Subject: Delivery robot for hospital wards

We run logistics for a group of hospitals. Nurses and porters spend hours walking medicines and specimens between pharmacy, laboratory and wards. We want a self-driving delivery robot with one locked bay, a touchscreen for standing staff, and radio for our network and lifts. We would take 200 a year. It should be a middle-priced product.

It shares corridors and lifts with beds, so it must turn on the spot within a 550 mm circle with the bay shut. Height is limited to 1,100 mm and empty mass to 50 kg. It carries 10 kg, including our transport box, 180 mm wide, 150 high and 200 deep. The loading opening must lie between 550 and 950 mm above the floor.

It should travel at 1 m/s and work eight hours on a charge. Our ramps are 1 in 12, lift gaps reach 30 mm and door sills 10 mm. Fully loaded on a dry level floor, it must stop from full speed within 0.5 m. At creeping speed, a touch of no more than 50 N must stop it. A 50 N push at 900 mm height must not tip it over.

The bay opens by itself within four seconds. Its door may stand no more than 120 mm outside the robot's footprint at any moment, and may press a trapped hand with 30 N at most. Without power the bay stays locked, but staff can open it with a key. Spills must stay where we can wipe them up.

It must charge on our existing docks: two level contact bars, one above the other, 30 mm between centres, their middle 135 mm above the floor, giving 29.2 V at 4 A.

We understand you assemble in-house and buy from the usual sheet-metal, machining, casting, extrusion, moulding, plastics-forming, printing, spring, cable and electronics firms.

## Design

## What the corridor asks for

I plan on 40 kg empty, but a first sum of the pieces gives about 45 kg. I use 45 kg for loads, so 55 kg laden.

- **Ramp.** The slope takes 55 × 9.81 × 0.083 = 45 N. Starting at 0.6 m/s² adds 33 N.
- **Push.** Even at the 50 kg limit, 50 N at 900 mm needs a support lever of 50 × 0.9 / 490 = 92 mm.
- **Energy.** Eight hours at an estimated mean of 60 W is 480 Wh. Electronics, contactor and released brakes alone take about 57 W while it drives, before motors and converter losses, so the mean depends on time spent standing and must be worked out from the routes.

The turning circle settles the plan shape. A square body in a 550 mm circle is only 389 mm wide, so the robot is round, 500 mm across.

## Options weighed

| Choice | Option | Result |
|---|---|---|
| Wheels | Drive axle off centre, one caster | The 92 mm lever moves the turning centre, leaving a 366 mm body |
| | Rigid central drive wheels, four casters | Front casters on a 10 mm sill lift the axle about 5 mm; the tyres hang |
| | **Sprung central drive wheels, four casters** | Turns about its middle and keeps its tyres down |
| Door | Hinged at one edge | Even a 200 mm wide door reaches about 140 mm past the skirt |
| | Curved slide | Its rails collect spills, and sliding does not press a seal |
| | **Unequal four-bar links** | Lifts off the seal, then goes sideways, at most about 125 mm past the skirt |

## Keeping two tyres on the floor

Each 140 mm hub wheel sits on its own arm, 130 mm behind a low pivot, with 16 mm of travel each way. A spring of 2.8 mm wire, compressed from 95 to 71 mm, gives about 68 N. The wheel's own weight brings the tyre load to about 103 N. A 5 mm lift of the axle costs only 14 N of that.

I leave the arms unlinked. A bar between them would steady the body against a sideways push, but would take load off the lower tyre on uneven floors. The price is a softer stance.

| Axis | Needed | Given |
|---|---|---|
| Each drive wheel | 78 N × 0.07 m / 2 = 2.7 N m, starting uphill | 5 N m rated, direct drive |
| Brakes, both | 45 N to hold on the ramp | 2 × 2.5 / 0.07 = 71 N |
| Door link | 1.65 N m to reach clutch slip | 0.6 N m × 60/20 = 1.8 N m, about 1.5 N m after losses; slip needs a brief overload |

At 820 degrees a second, the wheel runs at 1.0 m/s. The hub's own two bearings carry it, and its 16 mm axle is clamped over 30 mm of arm.

## A bay above the machinery

A 6 mm steel base plate carries wheels, casters and battery, keeping weight low. Four aluminium posts rise from the deck to the top plate. The bay plate rests on a 4 mm dowel through each post, so friction in a slot never carries the load. The bay's tub rests on foam pads on that plate.

The opening is 202 × 176 mm, from 651 to 827 mm high. The tub's floor lies 83 mm below its lower edge and holds spills. A formed tray with a low sill closes the space between tub and skin.

## A door that gives way

A worm gearmotor drives the link through a toothed belt and a slip clutch. With 110 N on two linings at 22.7 mm friction radius and friction 0.33, the clutch slips at 110 × 2 × 0.33 × 0.0227 = 1.65 N m. At the door pin, 143 mm out, that is about 11.5 N.

The motor turns the link 120 degrees at 50 degrees a second: 2.4 s, plus 8 mm at 40 mm/s, or 0.2 s, for the lock. Two guide links share one upright shaft, so top and bottom move together. A welded tube stiffens the door's carrier against twist.

A spring pushes the lock bolt into the link's path, so loss of power leaves it locked. A key at the back pulls the bolt by cable, and the clutch lets the door be moved by hand. A flush door would give the hand no hold, so a grip is bonded to its front, with 20 mm behind its lip for the fingers. One hand holds the key turned while the other starts the door, at about 1.65 / 0.14 = 12 N. The grip stays within the footprint when shut, and within the door's own reach when it moves.

## Feeling a touch

The skirt floats on four rubber mounts of about 2.5 N/mm each. Its five switches trip after 3 mm head-on, or 4.2 mm from straight behind or beside: 4 × 2.5 × 4.2 = 42 N, plus the levers. Hard stops follow at about 5 mm. Lidar and a depth camera must therefore slow the robot first. A second camera looks upward for overhanging furniture. Lidar and cameras look through clear glass, so two sonars look ahead as well, through holes in the skirt.

Above the skirt nothing feels a touch. At creeping speed on the level the controller therefore stops the drive at 1.75 N m a wheel, which is 2 × 1.75 / 0.07 = 50 N of thrust. From rest the front casters, carrying about 180 N as they trail, need some 190 N to climb a 10 mm sill and nearly 100 N to leave a 30 mm gap, so both need a run-up.

## Making 200 a year

Large injection tools would be spread over too few covers. Forming needs one plug per cover, but asks for draft, rounded corners and routed openings. The 28 small fixing blocks per robot, 5,600 a year, do justify moulds.

| Pieces | Material | Process |
|---|---|---|
| Skirt, shells, bay tub, tray, groove shelf | ABS | Thermoformed, routed |
| Door, cap | PC-ABS | Thermoformed, routed |
| Light ring, shield, window, flank panels | PC | Thermoformed, routed |
| Fixing blocks | ABS | Injection moulded |
| Screen bezel, sensor mount, door grip | PA12 | Powder printed |
| Base plate, spring beam, pivot brackets | S235 steel | Laser cut; the last two bent |
| Chassis frame, battery tray, motor bracket | DC01 steel | Laser cut, bent |
| Deck, bay and top plates | 6061-T6 aluminium | Laser cut, drilled, tapped |
| Suspension arms | 6061-T6 aluminium | Milled |
| Posts | 6063-T6 aluminium | Extrusion, sawn and tapped |
| Door carrier | 5052-H32 aluminium | Laser cut, bent, welded |
| Door links | S355 steel | Laser cut, reamed |

Hub motors with brakes, casters, battery, computer, sensors, screen and door gearmotor are bought.

## Power and leads

The 25.6 V, 20 Ah battery stores 512 Wh. A 30 A fuse protects the 4 mm² drive circuit and a main switch isolates it; an 8 A fuse feeds the electronics. The dock refills 20 Ah at 4 A in about five hours, longer with the computer awake. Diodes keep the rear contacts dead off the dock. Their pads stand on a 33 mm block, 5 mm out past the skirt's face; on an 18 mm block they would lie 10 mm behind it.

Two cable trunks climb beside the posts through grommets. Motor leads leave through the hollow axles with slack at the arms, and guards keep other leads off the tyres.

## Building and reaching it again

Suspension and casters go onto the base plate first, then low sensors, chassis, springs and battery. Deck, posts, bay and door drive follow. The front shell goes on before the door, which is bonded in place with shims in its gaps. Its grip is bonded on next. Rear shell and skirt follow, and the charging pads go in last, through the skirt's opening.

The buttons sit on the frame, so the rear shell comes off without leads. The 30 A and 8 A fuses unscrew from the back. A battery change needs the charging pads and the skirt off, and a workshop lift.

## Against the brief

| Target | Verdict |
|---|---|
| 550 mm circle, 1,100 mm high | Met: 508 mm, at the charging pads, and 993 mm |
| 50 kg empty | To be tested: 40 planned, about 45 summed |
| 10 kg and transport box | Box met: 180 × 150 mm through 202 × 176 mm, and 200 mm deep on a floor of about 240 × 230 mm; load to be tested |
| Opening height | Met: 651 to 827 mm, within 550 to 950 mm |
| 1 m/s; 1 in 12 ramp | Speed and torque met; uphill starts need friction of about 0.38, to be tested |
| Gaps and sills | Skids clear 18 mm; run-up speed to be worked out, crossing to be tested |
| Stop in 0.5 m | To be tested: 55 / (2 × 71) = 0.39 m, plus 0.1 m for each 0.1 s before the brakes bite |
| Eight hours | To be tested: 8.5 h when new at the estimated 60 W; missed below 94% capacity |
| 50 N push | To be tested; overturning estimated near 70 N |
| Door reach | Missed by about 5 mm: 125 mm in passing, 100 mm when open |
| Door time | Met: 2.6 s of the 4 s allowed |
| 30 N on a hand | To be tested at the door's edges |
| Locked without power, key opening | Met: the key draws the bolt, and the grip opens the door at about 12 N |
| 50 N touch | To be tested at the skirt and, on the level, above it and at the charging pads; missed at both on ramps |
| Dock contacts | Height and spacing met; the pads stand 5 mm past the skirt's face, and contact is to be tested |
| Touchscreen and radio | Fitted; radio to be tested in the buildings |
| Spills | To be tested |
| Middle price | Not costed; pieces and assembly must be priced before release |

The model has these weak spots:

- A sideways push leans the empty robot from about 20 N, and by about 8 degrees at 40 N.
- After reversing, the rear casters point inward, and a push from the front rocks the empty robot back from about (441 − 206) × 0.126 / 0.9 = 33 N. Caster places and skid height need another look.
- Brakes need much more distance downhill, so ramps need a lower speed.
- The skirt senses nothing that strikes the body above it, or the charging pads. There only the thrust limit stops the robot, and on ramps nothing does.
- Clear glass must still be marked in the map, as the forward sonars can miss a pane met at a slant.
- The plastics must be tried with the hospitals' disinfectants.

What I must do next isn't in the model below yet; 1, 2 and 4 hold up its release:

1. Join the arms with a stiff bar after all, its size and room to be worked out. Against a sideways push the body then stays upright to about 20 + 206 × 0.185 / 0.9 = 62 N, at some cost in grip.
2. Work out the door links again for at least 5 mm less reach, without narrowing the opening.
3. Fit a 24 Ah battery, larger and about 0.9 kg heavier: at 80% capacity it gives 24 × 25.6 × 0.8 / 60 = 8.2 h, if the 60 W is confirmed. At the same width and height it is about 28 mm longer, so the opening in the base plate, the tray and the leads at its ends have to be worked out again.
4. Add touch sensing to the body above the skirt and to the charging pads, so that 50 N stops the robot on ramps too.

design.py (build123d, millimetres) builds the pieces and their assembly, and ends with product, the parts list, where each made piece names the folder of its shop programs. Its other words: bodies: what moves as one, the first standing still; joins: how the copies of a body hold; joints: a tree, each at 0 in the pose drawn; stops: copies that meet at the end of a range; loops: pins that close a linkage; couples: gears, screws, belts and cables; rolls: how it runs on the floor; springs: their two ends; cables: drawn only; order: each copy with the way it comes from, and how far; show: about six seconds of the product at work; along: threaded on before the wire is fixed; bends: pressed aside as the other moves; carries: the load of its use; yearly: how many are made in a year; spec: the ratings, loads, sizes and flows of such a product; drives: what moves each axis; tools: tool points with their payload; tolerances: datums, sizes and fits that matter, by piece. Part 1 of 4:

FILE: design.py
"""Hospital delivery robot: two sprung hub wheels, four casters and one locked bay behind a four-bar door."""
import math
from functools import cache

from build123d import *


# ---- Skin. Profiles are (radius, height, corner radius).
WALL = 3  # formed covers
THIN_WALL = 2  # light ring and flank panels
SEAM = 0.6  # between the two shells
SKIRT_Z, SKIRT_TOP = 26, 216
SKIRT_PROFILE = ((229, SKIRT_Z, 12), (245.5, 85, 250), (250.5, 238, 0))
RING_Z, RING_TOP, RING_BORE_R = 236, 245, 190  # the ring and the groove under it glow as one band
RING_SEAT = RING_TOP + 0.04  # what is screwed down on the ring allows for a full sheet
RING_PROFILE = ((246.5, 200, 0), (242, RING_TOP, 5))  # the skirt's rim leads it by 7 mm, more than the skirt floats
SHELF_Z, SHELF_R = 216, 241.5  # the lit floor of the lidar's groove; its rim stops the skirt's top after 5 mm
SHELF_FLAT_R, SHELF_FALL, KERB_TOP, KERB_DRAFT = 128, 2, 222, 45  # it falls outward, with a kerb round each opening
HOOD, HOOD_TOP, HOOD_DRAFT = (144, 108, 10), 231, 15  # over the servo driver
LIP_W, LIP_T, LIP_R = 17, 1, 250  # the soft drip lip that sheds over the floating skirt
BODY_Z, BODY_TOP = 246, 882
BODY_PROFILE = ((249, 216, 0), (216, 378, 1250), (210.5, 930, 0))
SHIELD_R, SHIELD_TIP = 204, 400
SHIELD_EDGE = [(80, 40), (200, 27), (500, 16), (1200, 7), (38, 0), (68, -68), (40, 0)]  # from the tip: (radius, turn) or (length, 0)
SCOOP_R = 450  # the bevel round the shield: level arcs whose crowns follow the rows (height, y)
SCOOP_ROWS = [(200, -284), (300, -241), (400, -209.5), (500, -190), (600, -177.5), (700, -171), (800, -169.5), (900, -169.5), (1000, -169.5)]
WINDOW_Z, WINDOW_TOP, WINDOW_HALF = 390, 460, 110
PANEL_TOP, PANEL_HALF, PANEL_GAP = 622, 152, 0.8
DOOR_Z, DOOR_HALF, DOOR_FOOT_HALF, DOOR_FULL_Z = 624, 148.5, 139.5, 775
DOOR_PROFILE = ((SHIELD_R, 590, 0), (SHIELD_R, 860, 50), (188, 891, 15), (70, 921, 0))
GRIP_ANGLE, GRIP_Z, GRIP_L, GRIP_OUT = -28, 740, 80, 27  # where the moving door has reach to spare
NOTCH_MIDDLE, NOTCH_CORNER, NOTCH_END = -121, (90, -89), (210, -165)  # the door's rear edge, in plan
NOTCH_GAP, NOTCH_GAP_Z, NOTCH_ROUND = 1.5, 880, 16
CAP_Z, CAP_R, CAP_DRAFT, CAP_ROUND = 815, 206, 1.2, 8  # the draft lets it off the plug
CROWN_Z, CROWN_TILT = 960, 13
CROWN_R, CROWN_EDGE, CROWN_BEVEL, CROWN_ROUND = 1700, 182, 38, 25
CAP_ARCH = [(152, 800, 0), (152, 864, 20), (128, 886, 40), (85, 900, 40)]  # under the notch, seen from the front
BEZEL_W, BEZEL_L, BEZEL_R, BEZEL_WALL, BEZEL_LIP = 222, 136, 12, 2, 1.5
BEZEL_AT, BEZEL_TILT, BEZEL_BLEND, BEZEL_EDGE = (0, 48, 983), 9, 4, 0.8
SCREEN_W, SCREEN_L = 162, 106
FLANK_Z, FLANK_TOP, FLANK_W, FLANK_ANGLE, FLANK_R = 428, 786, 110, 5, 10

DISPLAY_T, GASKET_T, GASKET_FITTED = 5.3, 3, 2
DISPLAY_BACK = BEZEL_LIP + GASKET_FITTED + DISPLAY_T
VENT_W, VENT_PITCH, VENT_COLUMNS, INLET_Z = 5, 10, ((-66, 40), (0, 56), (66, 40)), 330  # (x, length)
BUTTON_Y, BUTTON_HALF, STOP_Z, BUTTON_Z, BUTTON_GRID, BUTTON_WINDOW = 194, 46, 785, 719, (24, 19), (80, 70)
CAP_SEAL_W, CAP_SEAL_T, CAP_SEAL_END = 9, 4.8, -112  # the shells squeeze it to 3.3

# ---- Base
SHEET, HEAVY_SHEET, PLATE_T = 2, 3, 5  # bent brackets; deck, bay and top plates
BASE_Z, BASE_T, BASE_R = 82, 6, 235  # its rim stops the floating skirt after 5 mm
BASE_TOP = BASE_Z + BASE_T
TRACK, WHEEL_D, WHEEL_W, HUB_D, STATOR_D, AXLE_D, AXLE_FLAT = 370, 140, 45, 116, 98, 16, 7  # 5.5 inch hub motor
BRAKE_D, BRAKE_BORE, BRAKE_ROOM, BRAKE_GAP, HUB_DISH = 92, 48, 7, 0.2, 5.5  # the brake lies in the hub's dished inner cover
BRAKE_SOCKET_D, BRAKE_SOCKET_R, BRAKE_SOCKET_LEAN = 6, 74, 60  # its release cable leaves so far back from upright
BRAKE_BACK = -WHEEL_W / 2 - BRAKE_ROOM
CASTER_FRONT, CASTER_REAR, CASTER_D, CASTER_W, CASTER_TRAIL, CASTER_BOLT = (68, -158), (90, 146), 63, 22, 20, 22  # as far out as they can swivel in the skirt
SKID_Y, SKID_D, SKID_Z, SKID_GRIP = 204, 20, 18, 15
ARM_X, ARM_W, ARM_NOSE, ARM_TOP, ARM_SWING = 139, 30, 11, 77, 7  # 16 mm each way at the wheel
PIVOT_Y, PIVOT_Z, PIVOT_D, PIVOT_PLAY = -130, 44, 10, 0.5  # low and far ahead: thrust changes a tyre's load by only a third of itself
PILOT_D, PILOT_L, PILOT_PLAY, PILOT_LEAD = 4, 10, 0.4, 0.4  # two ISO 2338 dowels in the base plate locate each pivot bracket
BUMP_Y, BUMP_T = -62, 3
GUARD_X, GUARD_Y, GUARD_Z, GUARD_FOOT = 23, 84, 161, 20
BUSH_WALL, BUSH_FLANGE, RUN_FIT = 1, 1, 0.04
CHEEK_X = ARM_W / 2 + BUSH_FLANGE + PIVOT_PLAY
CLAMP_L, CLAMP_T, CLAMP_GAP, CLAMP_BOLT = 48, 8, 0.3, (7.5, 16)
SPRING_D, SPRING_WIRE, SPRING_COILS, SPRING_FREE, SEAT_T, SEAT_H = 30, 2.8, 11, 95, 3, 8  # 68 N each, 103 N on a tyre: the casters keep over half of the weight
CHASSIS_X, CHASSIS_Y, CHASSIS_FOOT, CHASSIS_TOP = 96, 186, 114, 198
BEAM_X, BEAM_Y, BEAM_H = 158, 70, 14.5
BEAM_TOP = CHASSIS_TOP + HEAVY_SHEET
SPRING_Z = PIVOT_Z + ARM_TOP + SEAT_T
SPRING_FITTED = CHASSIS_TOP - SEAT_T - SPRING_Z
BATTERY_W, BATTERY_L, BATTERY_H, BATTERY_Z = 180, 140, 150, 37
SOCKET_Y, SOCKET_W, SOCKET_L, SOCKET_DEPTH = 48, 34, 14, 10  # the battery plugs itself in as it is lifted
PAD_W, PAD_L, PAD_T, PAD_R = 120, 60, 12, 8
LIDAR_Y, DRIVER_Y, CONTACTOR_AT = -140, 128, (0, 125)
LIDAR_D, LIDAR_HOLE_D = 70, 74
MOUNT_D, MOUNT_H, STANDOFF_L = 10, 15, 38  # 2.5 N/mm each in shear: the bumper trips under 45 N
BUMPER_R, BUMPER_Z, BUMPER_ANGLES = 229.4, 196, (315, 270, 225, 45, 135)  # the levers are set 0.5 off the skirt
SERVICE_Y, SERVICE_HALF, SERVICE_TOP = 215, 88, 208
MAIN_SWITCH_AT, FREEWHEEL_AT, FUSES_AT = (-66, 148), (-66, 113), [(66, 150), (66, 116)]
SONAR_X, SONAR_Z = (-64, 0, 64), 186
FRONT_SONAR_X, FRONT_SONAR_Z = 64, 168  # under the front bumper switches' leads
CONTACT_Z, CONTACT_PITCH, CONTACT_L, CONTACT_W, CONTACT_T, CONTACT_BOLT = 135, 30, 60, 16, 4, 20
CONTACT_BLOCK, CONTACT_POCKET, CONTACT_BLOCK_BOLT, CONTACT_GRIP = (60, 50, 33), (54, 14, 15), 20, 13  # it passes the skirt's opening, and brings the pads 2 past the skirt's widest
SLEEVE_D, SLEEVE_FLANGE, SLEEVE_PLAY, LUG_T, LUG_L = 8, (11, 2.5), 0.2, 0.8, 15  # the sleeve is so much longer than the floor of the block's pockets, which the screw never loads
SLEEVE_L = CONTACT_BLOCK[2] - CONTACT_POCKET[2] + SLEEVE_PLAY + SLEEVE_FLANGE[1]
SWITCH_T, SWITCH_LEAF, SWITCH_TRAVEL, SWITCH_CREST, SWITCH_BOLTS = 10.3, 0.2, 2.5, (-8, 16.5), ((11.1, 5.15), (-11.1, -5.15))  # V-size microswitch
SWITCH_OVER = 1  # at either stop the door's link presses the lever so far past its trip
DROOP_INSET = 2.5  # the wheel-drop switch stands so far inboard of the arm's middle, clear of the hub's brake
DROOP_SWITCH_Y, DROOP_SLOTS, DROOP_SETTING = 44.5, [(9.5, 20.5), (9.5, 36.5)], 4  # a hanging arm presses the lever 3.5 mm; it is set to trip 2 mm of wheel travel before the stop

# ---- Upper frame and bay
DECK_Z, DECK_R, BAY_Z, BAY_R, TOP_Z, TOP_R = 238, 236, 551, 199, 845, 196
DECK_TOP, BAY_TOP, TOP_TOP = DECK_Z + PLATE_T, BAY_Z + PLATE_T, TOP_Z + PLATE_T
SPACER_D, SPACER_L = 12, DECK_Z - CHASSIS_TOP - HEAVY_SHEET
POST, POST_X, POST_Y, POST_CORE, POST_THREAD = 20, 165, 55, 4.2, 15  # 20 x 20 slot 6 extrusion
POST_SLOT = ((10, 3.1), (8.2, 3.1), (8.2, 5.5), (6.7, 5.5), (3.9, 2.7))
POST_L = TOP_Z - DECK_TOP
GUSSET, GUSSET_T, GUSSET_BOLT = 28, 3, 18
DOWEL_D, DOWEL_L = 4, 30  # the bay plate lies on one through each post
DOWEL_Z = BAY_Z - DOWEL_D / 2
TRUNK_X, TRUNK_Y, GROMMET_D, LEAD_HOLE_D, KEY_HOLE_D = 172, 18, 26, 14, 11
LEAD_HOLE_AT, SADDLE_Z = (126, 68), 143
SADDLE_H = LEAD_HOLE_AT[0] - CHASSIS_X
COMPUTER_Y, COMPUTER_H, IMU_AT = -75, 50, (-75, 120)
BOARD_T, BOARD_LIFT, BOARD_MARGIN = 1.6, 8, 5
BOARDS = {"Power board": ((130, 120), (25, 105, DECK_TOP)), "Base controller": ((120, 84), (0, -128, BASE_TOP)), "Door board": ((96, 66), (-80, 40, TOP_TOP))}  # size, place
CAMERA_Y, VENT_Y, VENT_Z, BRACKET_HALF, BRACKET_FLANGE = -128, 176, 500, 100, 26
CAMERA_AT, CAMERA_DIP = (0, -140, 455), 20  # it sees a foot from 0.3 m ahead of the skirt
UP_CAMERA_AT, UP_CAMERA_RISE, UP_CAMERA_SIZE = (0, -165, 396), 35, (90, 25, 25)  # it sees the height of the cap from 0.21 m ahead of the skirt
LOOKOUT_AT, LOOKOUT_DIP, LOOKOUT_SPLAY = (30, -152, 493), 42, 22  # the front drop sensors see the floor 0.5 m ahead of the casters, outside the tyres' tracks
THROAT_Y, THROAT_HALF, THROAT_TOP, THROAT_R, THROAT_DRAFT = -100, 146, 838, 3, 3  # inside, at its back wall
SILL_Z, SILL_FALL = 614, 1  # it falls forward, and lies 8 to 10 under the shield panel's edge
CHEEK_Y = (-145, -138.5)  # its side walls end 1.5 behind the front shell, at the door's foot and above
LINER_Z, LINER_FRONT, LINER_FLANGE = 565, THROAT_Y + WALL + 0.4, 153  # a glue line behind the throat
LINER_MOUTH, LINER_FLOOR = (133, 160, 22, 70), (123, 140, 12, 55)  # half width, back, front and rear corner radius
HATCH_W, HATCH_H, HATCH_R, HATCH_Z, SEAL_W, SEAL_T = 202, 176, 10, 739, 10, 6.3
BLOCK_W, BLOCK_H, BLOCK_REACH, BLOCK_LEAN, BOND = 24, 16, 22, 0.8, 0.05
HANGER_L = 80
MOULD_WALL, DRAFT, BOSS_D, FOOT_T, STUB_PAD = 2.5, 1, 10, 4, 24
FRONT, REAR = 270, 90
DECK_BLOCK_R, DECK_BLOCK_H, CAP_BLOCK_ANGLES = 200, 18, (-10, 72, 108, 190)
DECK_BLOCK_ANGLES, SHELL_BLOCK_ANGLES = {FRONT: (-85, 0, 85), REAR: (-70, 0, 70)}, {FRONT: (-85, 85), REAR: (-62, 62)}
SHELL_SINK = 0.1  # the front shell's screws lie so far under its face
STUB_X, DOOR_STUB_Z, PANEL_STUB_Z, WINDOW_STUB_Z = 86, (680, 800), (480, 530), (404,)

# ---- Door drive, in plan with the door shut
CRANK_PIVOT, CRANK_PIN, GUIDE_PIVOT, GUIDE_PIN = (42, -88), (-97, -121), (136, -133), (20, -155)
GUIDE_KNEES = ((130, -107), (98, -115))
DOOR_SWING, LOCK_STROKE, BOLT_D, BOLT_GAP = 120, 8, 6, 0.2  # locked, the door moves 0.6 of the seal's 1.5
BOLT_TIP_R, KEEPER_R, LOCK_R, KEEPER, KEEPER_L = 68.5, 85, 109, 15, 38  # from the link's pivot; the keeper's section and length
CARRIER_Y, CARRIER_HALF, CARRIER_R, CARRIER_Z, CARRIER_TOP = -106, 112, 194, 641, 850  # 1 mm of end play between the links
TUBE_AT, TUBE_D, TUBE_WALL = (-45, -150), 40, 2
PIN_BOSS_D, PIN_BOSS_SPIGOT, PIN_BOSS_L, PIN_SEAT, SHOULDER_L = 16, 12, 18, 4, 16
LINK_T, LINK_Z, LINK_PIN_D, LINK_EYE, SHAFT_EYE, CRANK_W, GUIDE_W = 8, 852, 8, 18, 16, 14, 12
LOWER_LINK_Z = CARRIER_Z - BUSH_FLANGE - LINK_T
GUIDE_SHAFT_D, GUIDE_STEM_D, GUIDE_NECK_D, GUIDE_EAR = 14, 10, 12, 19
CROSS_PIN_D, CROSS_PIN_L, CROSS_PIN_ANGLE = 4, 20, 45  # through the upper link and the shaft's neck, tight in both
TAIL_ANGLE, TAIL_L, TAIL_W, STOP_D, STOP_H = 35, 75, 14, 12, 12  # the tab that the lock, stops and switches work on
BELT_PITCH, BELT_TEETH, LARGE_TEETH, SMALL_TEETH, BELT_SPAN = 3, 115, 60, 20, 110.85  # HTD 345-3M
BELT_W, BELT_T, BELT_CORD, TOOTH_R, TOOTH_H = 9, 1.2, 0.38, 0.85, 1.15  # its back, and the cord's height in it
PULLEY_W, PULLEY_HUB, PULLEY_RIM, PULLEY_BOLT_R, SMALL_HUB_D = 11, 9, 1, 14, 18
MOTOR_Z, MOTOR_SHAFT_D, STUD_L = 885, 6, 52
CLUTCH_D, CLUTCH_L, CLUTCH_SINK, SPIGOT_D, SPIGOT_FLATS = 52, 38, 3, 18, 16
LINING_BORE, LINING_T, WAVE_D, WAVE_BORE, WAVE_FITTED = 38, 1.5, 25, 19, 3  # 110 N on two linings slip at 1.65 N m

# ---- Standard parts
CLEAR = {3: 3.4, 4: 4.5, 5: 5.5, 6: 6.6}  # ISO 273 medium
BUTTON_HEAD = {3: (5.7, 1.65, 2), 4: (7.6, 2.2, 2.5), 5: (9.5, 2.75, 3)}  # ISO 7380: diameter, height, key
CAP_HEAD = {3: (5.5, 3, 2.5), 4: (7, 4, 3), 5: (8.5, 5, 4), 6: (10, 6, 5)}  # ISO 4762
SUNK_HEAD = {4: (9, 2.5), 5: (11.2, 3)}  # ISO 10642: diameter, key
E_CLIP = {6: (12, 0.7), 8: (16, 1)}  # DIN 6799: outside, thickness
CLINCH_HOLE = {3: 4.2, 4: 5.4, 5: 6.4}  # self-clinching nuts


# ================================================================ helpers
UP = (Align.CENTER, Align.CENTER, Align.MIN)
CUT = Mode.SUBTRACT


def polar(r, angle):
    return r * math.cos(math.radians(angle)), r * math.sin(math.radians(angle))


def four(x, y, at=(0, 0)):
    return [(at[0] + i * x, at[1] + j * y) for j in (-1, 1) for i in (1, -1)]


def pair(x, y):
    return [(x, y), (-x, y)]


def outline(corners, plane=Plane.XY):
    """A polygon of (u, v, corner radius)."""
    with BuildSketch() as sketch:
        with BuildLine():
            Polyline(*[c[:2] for c in corners], close=True)
        make_face()
        for u, v, r in corners:
            if r:
                fillet(sketch.vertices().sort_by_distance((u, v))[0], r)
    face = sketch.face()
    return plane * (face if face.normal_at().Z > 0 else -face)


def mirrored(corners):
    return [*corners, *[(-u, v, r) for u, v, r in reversed(corners)]]


def rod(d, z0, z1, points=((0, 0),), plane=Plane.XY, mode=Mode.ADD):
    """Round bosses from z0 to z1 over a plane, in the part that is being built."""
    with Locations(*[plane.location * Pos(u, v, z0) for u, v in points]):
        Cylinder(d / 2, z1 - z0, align=UP, mode=mode)


def holes(d, z0, z1, points=((0, 0),), plane=Plane.XY):
    rod(d, z0, z1, points, plane, CUT)


def block(w, l, z0, z1, points=((0, 0),), r=0, plane=Plane.XY, mode=Mode.ADD, taper=0):
    """Pads (or pockets) of w by l with corner radius r, in the part that is being built."""
    with BuildSketch(plane.offset(z0)) as sketch:
        with Locations(*points):
            RectangleRounded(w, l, r) if r else Rectangle(w, l)
    extrude(sketch.sketch, z1 - z0, dir=plane.z_dir, taper=taper, mode=mode)


def folded(path, t, plane):
    """The section of a sheet whose middle follows the path through square bends of inside radius t."""
    points = [Vector(p) for p in path]
    ways = [(b - a).normalized() for a, b in zip(points, points[1:])]
    sides = {1: [], -1: []}
    for p, a, b in zip(points, [ways[0], *ways], [*ways, ways[-1]]):
        turn = round(a.cross(b).Z)
        for side, corners in sides.items():
            q = p + Vector(0, 0, side * t / 2).cross(a + b if turn else a)
            corners.append((q.X, q.Y, turn and (t if turn == side else 2 * t)))
    return outline(sides[1] + sides[-1][::-1], plane)


def lathed(*points):
    """Revolves (radius, z) points into the part that is being built."""
    revolve(outline([(*p, 0)[:3] for p in points], Plane.XZ), Axis.Z)


def hexagon(across, z0, z1):
    with BuildSketch(Plane.XY.offset(z0)) as sketch:
        RegularPolygon(across / 2, 6, major_radius=False)
    extrude(sketch.sketch, z1 - z0)


@cache
def turned(profile, inset):
    """The round body of a skin profile, or the room inside its wall."""
    with BuildPart() as part:
        with BuildSketch(Plane.YZ):
            add(outline(mirrored(profile)))
            if inset:
                offset(amount=-inset, kind=Kind.INTERSECTION)
            split(bisect_by=Plane.YZ)
        revolve(axis=Axis.Z)
    return part.part


def between(z0, z1):
    split(bisect_by=Plane.XY.offset(z0), keep=Keep.TOP)
    split(bisect_by=Plane.XY.offset(z1), keep=Keep.BOTTOM)


# ================================================================ skin
CROWN = Plane(Pos(0, 0, CROWN_Z) * Rot(CROWN_TILT, 0, 0))
BEZEL = Pos(BEZEL_AT) * Rot(BEZEL_TILT, 0, 0)


@cache
def front_skin(inset):
    """The flared body with the shield's bevel."""
    with BuildPart() as scoop:
        for z, y in SCOOP_ROWS:
            with BuildSketch(Plane((0, y + SCOOP_R, z), x_dir=(0, 1, 0), z_dir=(0, 0, 1))):
                Circle(SCOOP_R - inset)
        loft()
        add(turned(BODY_PROFILE, inset), mode=Mode.INTERSECT)
    return scoop.part


def shield_opening():
    with BuildSketch(Plane.XZ) as sketch:
        with BuildLine():
            at, way = Vector(0, SHIELD_TIP), Vector(1, 0)
            for size, turn in SHIELD_EDGE:
                edge = JernArc(at, way, size, turn) if turn else Line(at, at + way * size)
                at, way = edge @ 1, edge % 1
            Polyline(at, (at.X, CROWN_Z), (0, CROWN_Z))
            mirror(about=Plane.YZ)
        make_face()
    return sketch.sketch.face()


def notch_plan(grow=0, corner=0):
    """All that lies in front of the door's rear edge, moved back by grow."""
    (x, y), (far_x, far_y) = NOTCH_CORNER, NOTCH_END
    with BuildSketch() as sketch:
        with BuildLine():
            ThreePointArc((-x, y), (0, NOTCH_MIDDLE), (x, y))
            Polyline((x, y), (far_x, far_y), (far_x, -260), (-far_x, -260), (-far_x, far_y), (-x, y))
        make_face()
        if corner:
            fillet(sketch.vertices().group_by(Axis.Y)[-1], corner)
        if grow:
            offset(amount=grow, kind=Kind.INTERSECTION)
    return sketch.sketch.face()


@cache
def crown(inset):
    """The cap's tilted dome and the bevel round it."""
    drop = CROWN_R - math.sqrt(CROWN_R**2 - CROWN_EDGE**2)
    out, down = polar(90, CROWN_BEVEL)
    rim = [(CROWN_EDGE, -drop), (CROWN_EDGE + out, -drop - down), (CROWN_EDGE + out, -260)]
    with BuildPart() as part:
        with BuildSketch(CROWN.location * Plane.YZ.location):
            with BuildLine():
                ThreePointArc((-CROWN_EDGE, -drop), (0, 0), rim[0])
                Polyline(*rim, *[(-r, z) for r, z in reversed(rim)])
            make_face()
            fillet(vertices().group_by(Axis.Y)[-1], CROWN_ROUND)
            if inset:
                offset(amount=-inset, kind=Kind.INTERSECTION)
            split(bisect_by=Plane.YZ)
        revolve(axis=Axis(CROWN.origin, CROWN.z_dir))
    return part.part


@cache
def cap_skin(inset):
    """A drafted drum, notched for the door, under the crown."""
    foot, lean = CAP_Z - 25, math.tan(math.radians(CAP_DRAFT))
    with BuildPart() as part:
        with BuildSketch(Plane.XY.offset(foot)):
            Circle(CAP_R - inset + (CAP_Z - foot) * lean)
            add(notch_plan(NOTCH_GAP + inset - (NOTCH_GAP_Z - foot) * lean, NOTCH_ROUND), mode=CUT)
            fillet(vertices().group_by(Axis.Y)[0], NOTCH_ROUND - inset)
        drum = extrude(amount=240, taper=CAP_DRAFT)
        add(crown(inset), mode=Mode.INTERSECT)
        fillet([e for e in new_edges(drum, crown(inset), combined=part.part) if min((e @ 0).Z, (e @ 1).Z) > CAP_Z], CAP_ROUND - inset)
    return part.part


@cache
def door_skin(inset):
    return turned(DOOR_PROFILE, inset)


def door_side_cut():
    """All that lies behind the door's upright edges, seen from the side."""
    foot, full = (-math.sqrt(SHIELD_R**2 - x**2) for x in (DOOR_FOOT_HALF, DOOR_HALF))
    with BuildSketch(Plane.YZ) as sketch:
        with BuildLine():
            TangentArc((full, DOOR_FULL_Z), (foot, DOOR_Z), tangent=(0, -1))
            side = Line((full, DOOR_FULL_Z), (full, DOOR_PROFILE[1][1] - 5))
            bend = JernArc(side @ 1, (0, 1), 25, -30)
            slant = PolarLine(bend @ 1, 14, 60)
            top = JernArc(slant @ 1, slant % 1, 10, -60)
            Polyline(top @ 1, (0, (top @ 1).Y), (0, DOOR_Z - 20), (foot - 2.4, DOOR_Z - 20), (foot, DOOR_Z))
        make_face()
    return sketch.sketch.face()


# ================================================================ layout
def facing(point, normal, x_dir=None):
    return Plane(point, x_dir=x_dir, z_dir=normal).location


def body_radius(z):
    """Of the skin's two straight runs."""
    (r0, z0, _), (r1, z1, _) = BODY_PROFILE[:2] if z < BODY_PROFILE[1][1] else BODY_PROFILE[1:]
    return r0 + (r1 - r0) * (z - z0) / (z1 - z0)


def body_lean(z):
    return math.degrees(math.atan(body_radius(z) - body_radius(z + 1)))


def on_body(angle, z):
    return Rot(0, 0, angle) * Pos(body_radius(z), 0, z) * Rot(0, 90 - body_lean(z), 0)


def on_crown(x, y):
    """The crown's surface under a point of the bezel."""
    centre = CROWN.origin - CROWN.z_dir * CROWN_R
    normal = ((BEZEL * Pos(x, y, -15)).position - centre).normalized()
    return facing(centre + normal * CROWN_R, normal)


def ring_of(r, z, angles, turn=0):
    return [Rot(0, 0, a + turn) * Pos(r, 0, z) for a in angles]


def spread(places, points, z=0):
    return [place * Pos(u, v, z) for place in places for u, v in points]


def plan(places):
    return [(p.position.X, p.position.Y) for p in places]


def board_bolts(name, placed=True):
    (w, l), at = BOARDS[name]
    return four(w / 2 - BOARD_MARGIN, l / 2 - BOARD_MARGIN, at if placed else (0, 0))


FLIP = Rot(180, 0, 0)
SIDES = {"right": 1, "left": -1}
AXLE = (-PIVOT_Y, WHEEL_D / 2 - PIVOT_Z)
CASTERS, SKIDS = pair(*CASTER_FRONT) + pair(*CASTER_REAR), [(0, -SKID_Y), (0, SKID_Y)]
CASTER_BOLTS = [p for c in CASTERS for p in four(CASTER_BOLT, CASTER_BOLT, c)]
PIVOT_BOLTS, PIVOT_PILOTS = [(0, 0), (0, 32)], [(-5, -7.5), (5, 39.5)]
PIVOTS = [Pos(s * ARM_X, PIVOT_Y, PIVOT_Z) for s in SIDES.values()]
DROOP_SWITCH_X = ARM_X - DROOP_INSET
DROOP_PLATES = [Pos(DROOP_SWITCH_X, DROOP_SWITCH_Y, BASE_TOP), Pos(-DROOP_SWITCH_X, DROOP_SWITCH_Y, BASE_TOP + HEAVY_SHEET) * Rot(0, 180, 0)]
DROOP_SWITCHES = [Pos(x, y, BASE_TOP + HEAVY_SHEET) * Rot(0, 0, 180) for x, y in pair(DROOP_SWITCH_X, DROOP_SWITCH_Y)]
GUARD_BOLTS = four(TRACK / 2, GUARD_Y + 13)
CHASSIS_BOLTS = four(107, 179) + four(107, 60)
TRAY_BOLTS, BEAM_BOLTS, SPACERS, SHELF_BOLTS = four(45, 86), four(84, 45), four(140, 52), four(110, 45)
LIDAR_BOLTS, DRIVER_BOLTS, CONTACTOR_BOLTS, SOCKET_BOLTS = four(28, 28), four(69, 30), pair(32, 0), pair(25, 0)
SERVICE_BOLTS = pair(70, SERVICE_Y - 17)
SONAR_BRACKETS, SONAR_BOLTS = [Pos(x, y, BASE_TOP) for x, y in pair(FRONT_SONAR_X, -SERVICE_Y)], pair(13, BRACKET_FLANGE - 9)
FRONT_SONARS = [facing((x, y, FRONT_SONAR_Z), (0, -1, 0), (1, 0, 0)) for x, y in pair(FRONT_SONAR_X, -SERVICE_Y)]
DROP_SENSORS, DROP_BOLTS = pair(38, SERVICE_Y - 17), pair(19, 0)  # the rear pair, for backing onto the dock
MOUNTS = four(173, 100)
BUMPER_BRACKETS, BUMPER_BOLTS = ring_of(BUMPER_R, BASE_TOP, BUMPER_ANGLES), [(-22, 20), (-7, 20)]
BUMPER_SWITCH = facing((0, 5, BUMPER_Z - BASE_TOP), (0, -1, 0), (0, 0, -1))  # upright, with its lever's root below, where the skirt comes from
POSTS, TRUNKS, TOP_TRUNK = four(POST_X, POST_Y), pair(TRUNK_X, TRUNK_Y), [(-TRUNK_X, TRUNK_Y)]
GUSSET_BOLTS = four(POST_X - POST / 2 - GUSSET_BOLT, POST_Y)
RING_BOLTS = [polar(DECK_BLOCK_R, 45 + 90 * k) for k in range(4)]
COMPUTER_BOLTS, ANTENNAS, IMU_BOLTS = four(50, 50), [(x, -45) for x in (-60, 0, 60)], pair(24, 0)  # VESA 100
CAMERA_BRACKET_BOLTS, CAMERA_BOLTS, VENT_BRACKET_BOLTS = pair(70, CAMERA_Y + 17), pair(45, 0), pair(60, VENT_Y - 17)
CAMERA = Pos(CAMERA_AT) * Rot(90 + CAMERA_DIP, 0, 0)
UP_CAMERA, UP_CAMERA_BOLTS = Pos(UP_CAMERA_AT) * Rot(90 - UP_CAMERA_RISE, 0, 0), pair(22.5, 0)
LOOKOUTS = [Pos(s * LOOKOUT_AT[0], *LOOKOUT_AT[1:]) * Rot(0, 0, s * LOOKOUT_SPLAY) * Rot(90 + LOOKOUT_DIP, 0, 0) for s in SIDES.values()]
SENSOR_MOUNT_BOLTS = four(56, 58, (0, 472))
FAN_BOLTS, SPEAKER_BOLTS, SPEAKER_X = four(25, 25), four(21, 21), VENT_COLUMNS[2][0]  # 60 mm fan
LINER_BOLTS = four(LINER_FLANGE - 9, 80) + pair(LINER_FLANGE - 9, -10)
BEZEL_BOLTS, DISPLAY_BOLTS, DISPLAY_PLUG = four(99, 46), four(99, 14), (0, -42)
SHELL_BLOCK_FACE = Pos(BLOCK_REACH, 0, BLOCK_H / 2) * Rot(0, 90 - BLOCK_LEAN, 0)
DECK_BLOCK_FACE = Pos(-DECK_BLOCK_R, 0, -RING_SEAT) * on_body(0, RING_TOP + DECK_BLOCK_H / 2 + 1) * Pos(0, 0, -WALL - BOND)
BLOCK_INSET, HANGER_Z = WALL + BOND + BLOCK_REACH, TOP_Z - HANGER_L - FOOT_T
DECK_BLOCKS = {side: ring_of(DECK_BLOCK_R, RING_SEAT, DECK_BLOCK_ANGLES[side], side) for side in (FRONT, REAR)}
BAY_BLOCKS, HANGER_BLOCKS = ({side: ring_of(body_radius(z + BLOCK_H / 2) - BLOCK_INSET, z, SHELL_BLOCK_ANGLES[side], side) for side in (FRONT, REAR)} for z in (BAY_TOP, HANGER_Z))
CAP_BLOCKS = ring_of(CAP_R - (TOP_TOP + BLOCK_H / 2 - CAP_Z) * math.tan(math.radians(CAP_DRAFT)) - BLOCK_INSET, TOP_TOP, CAP_BLOCK_ANGLES)
THROUGH_WALL = Pos(0, 0, WALL + BOND)
FRONT_SCREWS, REAR_SCREWS = ([p * DECK_BLOCK_FACE * THROUGH_WALL for p in DECK_BLOCKS[side][::step]] + [p * SHELL_BLOCK_FACE * THROUGH_WALL for p in BAY_BLOCKS[side] + HANGER_BLOCKS[side]]
                             for side, step in ((FRONT, 2), (REAR, 1)))  # the front shell only leans on its middle block
CAP_SCREWS = [p * SHELL_BLOCK_FACE * THROUGH_WALL for p in CAP_BLOCKS]
BUTTONS_AT, BUTTON_BRACKET_BOLTS = four(*BUTTON_GRID, (0, BUTTON_Z)), pair(10, BUTTON_Y - 17)
STOP_BUTTON, SERVICE_PORT, RELEASE_BUTTON, KEY_RELEASE, POWER_BUTTON = (facing((x, BUTTON_Y, z), (0, 1, 0), (0, 0, -1)) for x, z in [(0, STOP_Z), *BUTTONS_AT])
KEY_CABLE_AT = (BUTTON_GRID[0], BUTTON_Y - 17)
MOTOR_AT = (CRANK_PIVOT[0], CRANK_PIVOT[1] + BELT_SPAN)
MOTOR_BOLTS, MOTOR_FEET = pair(9, -9) + pair(9, 24), four(39, 14, (0, 7))
TAIL_SHUT, TAIL_OPEN = (Pos(*CRANK_PIVOT, TOP_TOP) * Rot(0, 0, TAIL_ANGLE + a) for a in (0, DOOR_SWING))
PRESSED_CREST = SWITCH_CREST[1] - SWITCH_TRAVEL - SWITCH_OVER
DOOR_SWITCHES = [TAIL_SHUT * Pos(45, -TAIL_W / 2 - PRESSED_CREST), TAIL_OPEN * Pos(TAIL_L + PRESSED_CREST, SWITCH_CREST[0], SWITCH_T) * Rot(0, 0, -90) * FLIP]  # the tab meets the second from its lever's root
DOOR_STOPS = [TAIL_SHUT * Pos(68, -(TAIL_W + STOP_D) / 2), TAIL_OPEN * Pos(39, (TAIL_W + STOP_D) / 2)]
LOCK, LOCK_KEEPER = (TAIL_SHUT * Pos(r, (TAIL_W + BOLT_D) / 2 + BOLT_GAP) for r in (LOCK_R, KEEPER_R))
LOCK_BOLTS, LOCK_AXIS = [(0, 12), (0, -12)], 6.5
CRANK_ANGLE = math.degrees(math.atan2(CRANK_PIN[1] - CRANK_PIVOT[1], CRANK_PIN[0] - CRANK_PIVOT[0]))
CROSS_PIN = facing((0, 0, LINK_T / 2), (*polar(-1, CROSS_PIN_ANGLE), 0))
PULLEY_BOLTS = [polar(PULLEY_BOLT_R, CRANK_ANGLE + a) for a in (0, 180)]


# ================================================================ covers
def pierce(d, places):
    for place in places:
        holes(d, -2 * WALL, WALL, plane=Plane(place))


def skirt_floor_openings():
    with BuildSketch() as sketch:
        with Locations(*CASTERS):
            Circle(CASTER_TRAIL + CASTER_D / 2 + 6.5)
        with Locations(*pair(TRACK / 2, 0)):
            RectangleRounded(WHEEL_W + 13, WHEEL_D + 16, 8)
        with Locations(*pair(ARM_X + 7, 0)):
            RectangleRounded(2 * ARM_W, HUB_D + 4, 8)  # for clamp and hub when a wheel hangs
        with Locations(*SKIDS):
            Circle(SKID_D / 2 + 6)
        with Locations(*DROP_SENSORS):
            SlotOverall(30, 18)
    return sketch.sketch


def skirt_rear_openings():
    with BuildSketch(Plane.XZ) as sketch:
        with Locations((0, CONTACT_Z)):
            RectangleRounded(CONTACT_L + 12, CONTACT_BLOCK[1] + 10, 6)
        with Locations(*[(x, SONAR_Z) for x in SONAR_X]):
            Circle(13)
        SlotCenterPoint((Vector(MAIN_SWITCH_AT) + Vector(FREEWHEEL_AT)) / 2, MAIN_SWITCH_AT, 40)
        SlotCenterPoint(sum(map(Vector, FUSES_AT), Vector()) / 2, FUSES_AT[0], 34)
    return sketch.sketch


def make_skirt():
    with BuildPart() as part:
        add(turned(SKIRT_PROFILE, 0))
        add(turned(SKIRT_PROFILE, WALL), mode=CUT)
        split(bisect_by=Plane.XY.offset(SKIRT_TOP), keep=Keep.BOTTOM)
        extrude(skirt_floor_openings(), BASE_Z, mode=CUT)
        extrude(skirt_rear_openings(), -300, mode=CUT)
        holes(CLEAR[4] + 0.5, 0, BASE_Z, MOUNTS)
        holes(26, SERVICE_Y, 300, pair(FRONT_SONAR_X, FRONT_SONAR_Z), Plane.XZ)
    return part.part


def make_light_ring_window():
    """Opal sheet that the LED strip lights; the lidar looks out under it, through the open groove."""
    with BuildPart() as part:
        add(turned(RING_PROFILE, 0))
        add(turned(RING_PROFILE, THIN_WALL), mode=CUT)
        split(bisect_by=Plane.XY.offset(RING_Z))
        holes(2 * RING_BORE_R, DECK_Z, BODY_Z)
        holes(CLEAR[5], DECK_Z, BODY_Z, RING_BOLTS + plan(DECK_BLOCKS[FRONT] + DECK_BLOCKS[REAR]))
    return part.part


@cache
def shelf_skin(inset):
    """The groove's floor with its kerbs and hood, or the room under it."""
    top, foot = SHELF_Z + WALL - inset, SHELF_Z - 6
    run_out = (SHELF_R + 8 - SHELF_FLAT_R) / (SHELF_R - SHELF_FLAT_R)

    def hump(w, l, r, z, draft):
        grow = (z - inset - foot - 1) * math.tan(math.radians(draft)) - inset * math.tan(math.radians(45 - draft / 2))
        with BuildPart() as one:
            with BuildSketch(Plane.XY.offset(foot + 1)):
                Circle(r + grow) if w == 2 * r else RectangleRounded(w + 2 * grow, l + 2 * grow, r + grow)
            extrude(amount=z - inset - foot - 1, taper=draft)
            fillet(edges().group_by(Axis.Z)[-1], 2 * WALL - inset)
        return one.part

    with BuildPart() as part:
        lathed((0, foot), (SHELF_R + 10, foot), (SHELF_R + 8, top - SHELF_FALL * run_out, 4), (SHELF_FLAT_R, top), (0, top))
        with Locations((0, DRIVER_Y)):
            add(hump(*HOOD, HOOD_TOP, HOOD_DRAFT))
        for size, r, points in ((LIDAR_HOLE_D + 12, 14, [(0, LIDAR_Y)]), (SPACER_D + 10, SPACER_D / 2 + 5, SPACERS), (GROMMET_D + 8, GROMMET_D / 2 + 4, TRUNKS)):
            with Locations(*points):
                add(hump(size, size, r, KERB_TOP, KERB_DRAFT))
    return part.part


def make_groove_shelf():
    """Closes the base under the lidar's groove, drains outward, and throws the ring's light out."""
    with BuildPart() as part:
        add(shelf_skin(0))
        add(shelf_skin(WALL), mode=CUT)
        rod(2 * SHELF_R, BASE_TOP, DECK_Z, mode=Mode.INTERSECT)
        holes(LIDAR_HOLE_D, BASE_TOP, DECK_Z, [(0, LIDAR_Y)])
        holes(SPACER_D + 2, BASE_TOP, DECK_Z, SPACERS)
        holes(GROMMET_D, BASE_TOP, DECK_Z, TRUNKS)
        holes(CLEAR[4] + 0.5, BASE_TOP, DECK_Z, SHELF_BOLTS)
    return part.part


def make_drip_lip():
    """Stuck on the shelf's rim with a feathered inner edge; it clears the skirt's top, and folds when the skirt is pushed in."""
    rim, inner = SHELF_Z + WALL - SHELF_FALL, LIP_R - LIP_W
    root = rim + SHELF_FALL * (SHELF_R - inner) / (SHELF_R - SHELF_FLAT_R)
    with BuildPart() as part:
        lathed((inner, root), (SHELF_R, rim), (LIP_R, rim - 0.4), (LIP_R, rim + 0.2), (SHELF_R, rim + LIP_T), (inner, root + 0.3))
    return part.part


def make_lidar_seal():
    """A channel on the kerb's edge, whose back bears on the lidar's fixed dome."""
    r, dome, under = LIDAR_HOLE_D / 2, LIDAR_D / 2, KERB_TOP - WALL
    with BuildPart() as part:
        lathed((dome, under - 0.8), (r + 2, under - 0.8), (r + 2, under), (r, under), (r, KERB_TOP), (r + 2, KERB_TOP), (r + 2, KERB_TOP + 0.8), (dome - 0.6, KERB_TOP + 0.8))
    return part.part


def make_front_shell():
    with BuildPart() as part:
        add(front_skin(0))
        add(front_skin(WALL), mode=CUT)
        between(BODY_Z, BODY_TOP + 10)
        split(bisect_by=Plane.XZ.offset(SEAM / 2))
        extrude(shield_opening(), 300, both=True, mode=CUT)
        with Locations(*FRONT_SCREWS):
            CounterSinkHole(CLEAR[4] / 2, SUNK_HEAD[4][0] / 2 + SHELL_SINK, 2 * WALL, 90)
    return part.part


def vent_slots():
    with BuildSketch(Plane.XZ) as sketch:
        for x, length in VENT_COLUMNS:
            with Locations((x, VENT_Z), (x, INLET_Z)), GridLocations(0, VENT_PITCH, 1, 5):
                SlotOverall(length, VENT_W)
    return sketch.sketch


def button_openings():
    with BuildSketch(Plane.XZ) as sketch:
        with Locations((0, STOP_Z)):
            Circle(22)
        with Locations((0, BUTTON_Z)):
            RectangleRounded(*BUTTON_WINDOW, 14)
    return sketch.sketch


def make_rear_shell():
    with BuildPart() as part:
        add(turned(BODY_PROFILE, 0))
        add(turned(BODY_PROFILE, WALL), mode=CUT)
        between(BODY_Z, BODY_TOP)
        split(bisect_by=Plane.XZ.offset(-SEAM / 2), keep=Keep.BOTTOM)
        extrude(vent_slots(), -300, mode=CUT)
        pierce(CLEAR[4] + 0.5, REAR_SCREWS)
        extrude(button_openings(), -300, mode=CUT)
    return part.part


def flank_outline():
    return outline(mirrored([(FLANK_W / 2, FLANK_Z, FLANK_R), (FLANK_W / 2, FLANK_TOP, FLANK_R)]), Plane.XZ)


@cache
def make_flank_panel():
    with BuildPart() as part:
        add(turned(BODY_PROFILE, -BOND - THIN_WALL))
        add(turned(BODY_PROFILE, -BOND), mode=CUT)
        extrude(flank_outline(), 300, mode=Mode.INTERSECT)
    return part.part


def shield_strip(half, z0, z1):
    with BuildPart() as part:
        rod(2 * SHIELD_R, z0, z1)
        holes(2 * (SHIELD_R - WALL), z0, z1)
        block(2 * half, SHIELD_R, z0, z1, [(0, -SHIELD_R)], mode=Mode.INTERSECT)
    return part.part


def make_shield_panel():
    return shield_strip(PANEL_HALF, WINDOW_TOP + PANEL_GAP, PANEL_TOP)


def make_camera_window():
    return shield_strip(WINDOW_HALF, WINDOW_Z, WINDOW_TOP)


def make_door():
    with BuildPart() as part:
        add(door_skin(0))
        add(door_skin(WALL), mode=CUT)
        extrude(Pos(0, 0, DOOR_Z) * notch_plan(0, NOTCH_ROUND), 400, dir=(0, 0, 1), mode=Mode.INTERSECT)
        extrude(door_side_cut(), 300, both=True, mode=CUT)
    return part.part


def make_door_grip():
    """Around the robot's axis, x outward: a foot that is bonded to the door, and a lip that the fingers reach behind."""
    r, lip = SHIELD_R, SHIELD_R + GRIP_OUT
    with BuildPart() as part:
        extrude(outline([(r - 4, -12, 0), (r + 3, -12, 1), (r + 3, 8, 2), (lip - 4, 8, 2), (lip - 4, -10, 1.5), (lip, -10, 1.5), (lip, 12, 5), (r - 4, 12, 0)], Plane.XY.offset(-GRIP_L / 2)), GRIP_L)
        holes(2 * (r + BOND), -GRIP_L, GRIP_L)
    return part.part


def make_cap():
    with BuildPart() as part:
        add(cap_skin(0))
        add(cap_skin(WALL), mode=CUT)
        split(bisect_by=Plane.XY.offset(CAP_Z))
        extrude(outline(mirrored(CAP_ARCH), Plane.XZ), 300, mode=CUT)
        pierce(CLEAR[4] + 0.5, CAP_SCREWS)
        pierce(CLEAR[3] + 0.4, [on_crown(*p) for p in BEZEL_BOLTS])
        pierce(16, [on_crown(*DISPLAY_PLUG)])
    return part.part


def make_cap_seal():
    """A strip on the cap, 1 mm under the shells' top edge: what runs off the crown stays outside."""
    lean, top = math.tan(math.radians(CAP_DRAFT)), BODY_TOP - 1
    r = CAP_R - (top - CAP_Z) * lean
    with BuildPart() as band:
        extrude(offset(shield_opening(), 1 + CAP_SEAL_W, mode=Mode.PRIVATE).face(), -CAP_SEAL_END, dir=(0, -1, 0))
        block(2 * BASE_R, BASE_R - CAP_SEAL_END, top - CAP_SEAL_W, top, [(0, (BASE_R + CAP_SEAL_END) / 2)])
        extrude(offset(shield_opening(), 1, mode=Mode.PRIVATE).face(), 300, dir=(0, -1, 0), mode=CUT)
    with BuildPart() as part:
        lathed((CAP_R, CAP_Z), (CAP_R + CAP_SEAL_T, CAP_Z), (r + CAP_SEAL_T, top), (r, top))
        add(band.part, mode=Mode.INTERSECT)
    return part.part


def bezel_foot():
    """The hollow blend from the bezel's wall into the crown; it ends in a blunt edge"""
    with BuildPart() as part:
        wall = extrude(outline(mirrored([(BEZEL_W / 2, -BEZEL_L / 2, BEZEL_R), (BEZEL_W / 2, BEZEL_L / 2, BEZEL_R)]), Plane.XY.offset(-35)), 31)
        with Locations(BEZEL.inverse() * CROWN.location * Pos(0, 0, -CROWN_R) * Rot(90, 0, 0) * Rot(0, 0, -90)):
            dome = Sphere(CROWN_R + BEZEL_EDGE)
        fillet(new_edges(wall, dome, combined=part.part), BEZEL_BLEND)
        reach = 0.8 * BEZEL_BLEND
        block(BEZEL_W + 2 * reach, BEZEL_L + 2 * reach, -35, 0, r=BEZEL_R + reach, mode=Mode.INTERSECT)
    return part.part


def make_bezel():
    """Around the middle of its top face."""
    with BuildPart() as part:
        block(BEZEL_W, BEZEL_L, -35, 0, r=BEZEL_R)
        fillet(edges().group_by(Axis.Z)[-1], 4)
        add(bezel_foot())
        block(BEZEL_W - 2 * BEZEL_WALL, BEZEL_L - 2 * BEZEL_WALL, -35, -4, r=BEZEL_R - BEZEL_WALL, mode=CUT)
        block(SCREEN_W + 15, SCREEN_L + 15, -4, -BEZEL_LIP, r=1, mode=CUT)
        block(SCREEN_W, SCREEN_L, -4, 0, r=1, mode=CUT)
        rod(10, -35, -4, BEZEL_BOLTS)
        rod(9, -DISPLAY_BACK, -4, DISPLAY_BOLTS)
        add(BEZEL.inverse() * crown(0), mode=CUT)
        holes(3.8, -DISPLAY_BACK, -BEZEL_WALL, DISPLAY_BOLTS)
        for p in BEZEL_BOLTS:
            holes(3.8, -1, 7, plane=Plane(BEZEL.inverse() * on_crown(*p)))
    return part.part


@cache
def liner_skin(inset):
    """The tub, with an upright front for the seal, under a wide rim."""
    def section(z, half, back, front_r, rear_r):
        return outline(mirrored([(half - inset, LINER_FRONT + inset, front_r - inset), (half - inset, back - inset, rear_r - inset)]), Plane.XY.offset(z))

    rim = TOP_Z - WALL + inset
    with BuildPart() as part:
        loft([section(LINER_Z + inset, *LINER_FLOOR), section(rim, *LINER_MOUTH)], ruled=True)
        block(400, 400, rim, TOP_Z + 10)
        fillet(faces().filter_by(Plane.XY).sort_by(Axis.Z)[1].inner_wires()[0].edges(), WALL + inset)
        fillet(edges().group_by(Axis.Z)[0], 10 - inset)
    return part.part

def liner_rim():
    return outline(mirrored([(LINER_FLANGE, LINER_FRONT - 4, 10), (LINER_FLANGE, LINER_MOUTH[1] + 6, 80)]))


def hatch(grow=0):
    x, z, r = HATCH_W / 2 + grow, HATCH_H / 2 + grow, HATCH_R + grow
    return outline(mirrored([(x, -z, r), (x, z, r)]))


def make_bay_liner():
    with BuildPart() as part:
        add(liner_skin(0))
        add(liner_skin(WALL), mode=CUT)
        extrude(liner_rim(), CROWN_Z, mode=Mode.INTERSECT)
        extrude(Pos(0, 0, HATCH_Z) * (Plane.XZ * hatch()), 200, mode=CUT)
        holes(CLEAR[4] + 0.5, TOP_Z - WALL, TOP_Z, LINER_BOLTS)
    return part.part


@cache
def throat_skin(grow):
    """A tub that opens forward, drafted all round: its room, or with grow its outside."""
    back, front, half, top = THROAT_Y + grow, -SHIELD_R - 10, THROAT_HALF + grow, THROAT_TOP + 20 + grow
    flare = lambda y, angle: (THROAT_Y - y) * math.tan(math.radians(angle))
    sill = [(y, SILL_Z - grow - flare(y, SILL_FALL), 0) for y in (front, back)]
    roof = [(y, top + flare(y, 2 * THROAT_DRAFT - SILL_FALL), 0) for y in (back, front)]
    with BuildPart() as part:
        extrude(outline(sill + roof, Plane.YZ), BASE_R, both=True)
        extrude(outline(mirrored([(half + flare(y, THROAT_DRAFT), y, 0) for y in (front, back)])), CROWN_Z, dir=(0, 0, 1), mode=Mode.INTERSECT)
        fillet([e for e in edges() if e.center().Y > front + 1], THROAT_R + grow)
    return part.part


def cheek_cut():
    """All that lies in front of the throat's side walls, above the shield panel."""
    (foot, full), z = CHEEK_Y, PANEL_TOP + 1
    with BuildSketch(Plane.YZ) as sketch:
        with BuildLine():
            TangentArc((full, DOOR_FULL_Z), (foot, z), tangent=(0, -1))
            Polyline((full, DOOR_FULL_Z), (full, CROWN_Z), (-BASE_R, CROWN_Z), (-BASE_R, z), (foot, z))
        make_face()
    return sketch.sketch.face()


def make_bay_throat():
    """Sill, side walls and back wall from the hatch to the skin. Sealed to liner and shield panel, it is a tray that is wiped through the door."""
    with BuildPart() as shield:
        block(2 * BASE_R, BASE_R, BAY_TOP, PANEL_TOP + 1, [(0, -BASE_R / 2)])
        holes(2 * (SHIELD_R - WALL - BOND), BAY_TOP, PANEL_TOP + 1)
    with BuildPart() as part:
        add(throat_skin(WALL))
        add(throat_skin(0), mode=CUT)
        split(bisect_by=Plane.XY.offset(THROAT_TOP), keep=Keep.BOTTOM)
        extrude(cheek_cut(), BASE_R, both=True, mode=CUT)
        add(shield.part, mode=CUT)
        extrude(Pos(0, 0, HATCH_Z) * (Plane.XZ * hatch()), 200, mode=CUT)
        holes(GUIDE_STEM_D + 2, BAY_TOP, PANEL_TOP, [GUIDE_PIVOT])
    return part.part


def insert_hole(face, depth=10):
    """Tapered, for an M4 heat-set insert."""
    with Locations(face * FLIP):
        Cone(2.42, 2.42 - 0.0095 * depth, depth, align=UP, mode=CUT)


def fixing_block(face, radius, height):
    """A foot that is screwed to a plate, and a curved pad with a boss that is bonded or screwed to a shell."""
    reach, normal = face.position.X, Plane(face).z_dir
    pull = Plane(face.position, x_dir=normal, z_dir=-Plane(face).x_dir)
    foot = Plane((0, 0, FOOT_T / 2), x_dir=normal, z_dir=pull.z_dir)
    with BuildPart() as part:
        block(reach + 16, BLOCK_W - 4, -12, 12, [(reach / 2, 0)], 5, foot, taper=DRAFT)
        split(bisect_by=Plane.XY.offset(FOOT_T), keep=Keep.BOTTOM)
        block(2 * WALL, BLOCK_W, -12, 12, plane=pull, taper=DRAFT)
        block(25, BOSS_D, -12, BOSS_D / 2, r=2, plane=pull, taper=DRAFT)
        rod(2 * radius, -20, 20, [(-radius, 0)], pull, Mode.INTERSECT)
        between(0, height)
        block(7, 5, -12, -BOSS_D / 2, [(-6.5, 0)], 1, pull, CUT, DRAFT)
        holes(CLEAR[4] + 0.7, -6, 6, plane=foot)
        insert_hole(face)
    return part.part


@cache
def make_shell_block():
    return fixing_block(SHELL_BLOCK_FACE, SHIELD_R, BLOCK_H)


@cache
def make_deck_block():
    return fixing_block(DECK_BLOCK_FACE, DECK_R, DECK_BLOCK_H)


def behind_shield(back, inset=0):
    """The room behind the shield, as a stub on a web at y = back sees it."""
    return Pos(-STUB_X, 0, back) * Rot(90, 0, 0) * Solid.make_cylinder(SHIELD_R - WALL - BOND - inset, 200, Plane.XY.offset(-100))


def stub(back):
    """A hollow cone from a flat web at y = back to a pad inside the shield; z points forward."""
    flare = lambda z: BOSS_D / 2 + z * math.tan(math.radians(3 * DRAFT))
    with BuildPart() as part:
        block(STUB_PAD, STUB_PAD, 0, 100, r=4, taper=-DRAFT)
        add(behind_shield(back, MOULD_WALL), mode=CUT)
        lathed((0, 0), (flare(0), 0), (flare(100), 100), (0, 100))
        add(behind_shield(back), mode=Mode.INTERSECT)
        with Locations((0, 0, 10)):
            Cone(flare(10) - MOULD_WALL, flare(100) - MOULD_WALL, 90, align=UP, mode=CUT)
        insert_hole(FLIP)
    return part.part


@cache
def make_door_block():
    return stub(CARRIER_Y - HEAVY_SHEET)


@cache
def make_panel_block():
    return stub(CAMERA_Y)


# ================================================================ base
def base_blank():
    with BuildPart() as part:
        with BuildSketch():
            Circle(BASE_R)
            RectangleRounded(BATTERY_W + 2, BATTERY_L + 2, 4, mode=CUT)
            arm, wheel = ARM_X - ARM_W / 2 - 3, (TRACK - WHEEL_W) / 2 - BRAKE_ROOM - 3.5
            for s in SIDES.values():
                add(outline([(s * x, y, r) for x, y, r in ((arm, -52, 3), (wheel, -52, 3), (wheel, -82, 5), (250, -82, 0), (250, 82, 0), (wheel, 82, 5), (wheel, 54, 3), (arm, 54, 3))]), mode=CUT)
        extrude(amount=BASE_T)
        holes(LEAD_HOLE_D, 0, BASE_T, pair(*LEAD_HOLE_AT))
        holes(12, 0, BASE_T, DROP_SENSORS)
        holes(CLEAR[5], 0, BASE_T, plan(spread(PIVOTS, PIVOT_BOLTS)))
        holes(6, 0, BASE_T, SKIDS)
        holes(5, 0, BASE_T, CASTER_BOLTS + CHASSIS_BOLTS + TRAY_BOLTS + SERVICE_BOLTS)
        holes(4, 0, BASE_T, MOUNTS + GUARD_BOLTS + plan(spread([Pos(CONTACTOR_AT)], CONTACTOR_BOLTS) + spread(BUMPER_BRACKETS, BUMPER_BOLTS) + spread(SONAR_BRACKETS, SONAR_BOLTS) + spread(DROOP_PLATES, DROOP_SLOTS)))
        holes(3, 0, BASE_T, board_bolts("Base controller") + plan(spread(map(Pos, DROP_SENSORS), DROP_BOLTS)))
    return part.part


def make_base_plate():
    blank = base_blank()
    with BuildPart() as part:
        add(blank)
        holes(PILOT_D, 0, BASE_T, plan(spread(PIVOTS, PIVOT_PILOTS)))
    return part.part


def make_chassis_frame():
    x, foot, top = CHASSIS_X - SHEET / 2, SHEET / 2, CHASSIS_TOP - BASE_TOP - SHEET / 2
    with BuildPart() as part:
        extrude(folded([(-CHASSIS_FOOT, foot), (-x, foot), (-x, top), (x, top), (x, foot), (CHASSIS_FOOT, foot)], SHEET, Plane.XZ), CHASSIS_Y, both=True)
        block(84, 70, -CHASSIS_X, CHASSIS_X, pair(120, 53), 12, Plane.YZ, CUT)
        holes(CLEAR[5] + 0.5, 0, SHEET, CHASSIS_BOLTS)
        holes(CLINCH_HOLE[5], top - SHEET, top + SHEET, BEAM_BOLTS)
        holes(CLEAR[3], top - SHEET, top + SHEET, plan(spread([Pos(0, LIDAR_Y)], LIDAR_BOLTS)))
        holes(CLINCH_HOLE[4], top - SHEET, top + SHEET, plan(spread([Pos(0, DRIVER_Y)], DRIVER_BOLTS)))
        holes(CLINCH_HOLE[3], top - SHEET, top + SHEET, plan(spread([Pos(0, SOCKET_Y)], SOCKET_BOLTS)))
    return part.part


def make_spring_beam():
    y, z = BEAM_Y - HEAVY_SHEET / 2, HEAVY_SHEET / 2
    with BuildPart() as part:
        extrude(folded([(-y, BEAM_H), (-y, z), (y, z), (y, BEAM_H)], HEAVY_SHEET, Plane.YZ), BEAM_X, both=True)
        holes(CLEAR[5], 0, HEAVY_SHEET, BEAM_BOLTS + SPACERS)
        holes(CLINCH_HOLE[5], 0, HEAVY_SHEET, pair(ARM_X, 0))
        holes(4, 0, HEAVY_SHEET, SHELF_BOLTS)
        block(110, 108, 0, HEAVY_SHEET, r=12, mode=CUT)
    return part.part


def make_battery_tray():
    y, floor, rim, edge = BATTERY_L / 2 + SHEET, -SHEET / 2, BASE_Z - BATTERY_Z - SHEET / 2, BATTERY_L / 2 + 25
    with BuildPart() as part:
        extrude(folded([(-edge, rim), (-y, rim), (-y, floor), (y, floor), (y, rim), (edge, rim)], SHEET, Plane.YZ), BATTERY_W / 2 - 20, both=True)
        holes(CLEAR[5] + 0.5, rim - SHEET, rim + SHEET, TRAY_BOLTS)
        block(100, 80, -SHEET, 0, r=12, mode=CUT)
    return part.part


@cache
def make_foam_pad():
    with BuildPart() as part:
        block(PAD_W, PAD_L, 0, PAD_T, r=PAD_R)
    return part.part


@cache
def make_pivot_bracket():
    """Around the pivot; it hangs under the base plate."""
    x, web = CHEEK_X + HEAVY_SHEET / 2, BASE_Z - PIVOT_Z - HEAVY_SHEET / 2
    with BuildPart() as part:
        extrude(folded([(-x, -ARM_NOSE), (-x, web), (x, web), (x, -ARM_NOSE)], HEAVY_SHEET, Plane.XZ.offset(-45)), 58)
        extrude(outline([(13, -ARM_NOSE, 0), (45, -ARM_NOSE, 0), (45, 21, 0)], Plane.YZ), 2 * x, both=True, mode=CUT)  # the cheeks taper toward the pivot
        holes(PIVOT_D, -2 * x, 2 * x, plane=Plane.YZ)
        holes(CLINCH_HOLE[5], web - HEAVY_SHEET, web + HEAVY_SHEET, PIVOT_BOLTS)
        holes(PILOT_D + PILOT_PLAY, web - HEAVY_SHEET, web + HEAVY_SHEET, PIVOT_PILOTS)
    return part.part


ARM_SOLE = AXLE[1] - AXLE_FLAT + CLAMP_GAP
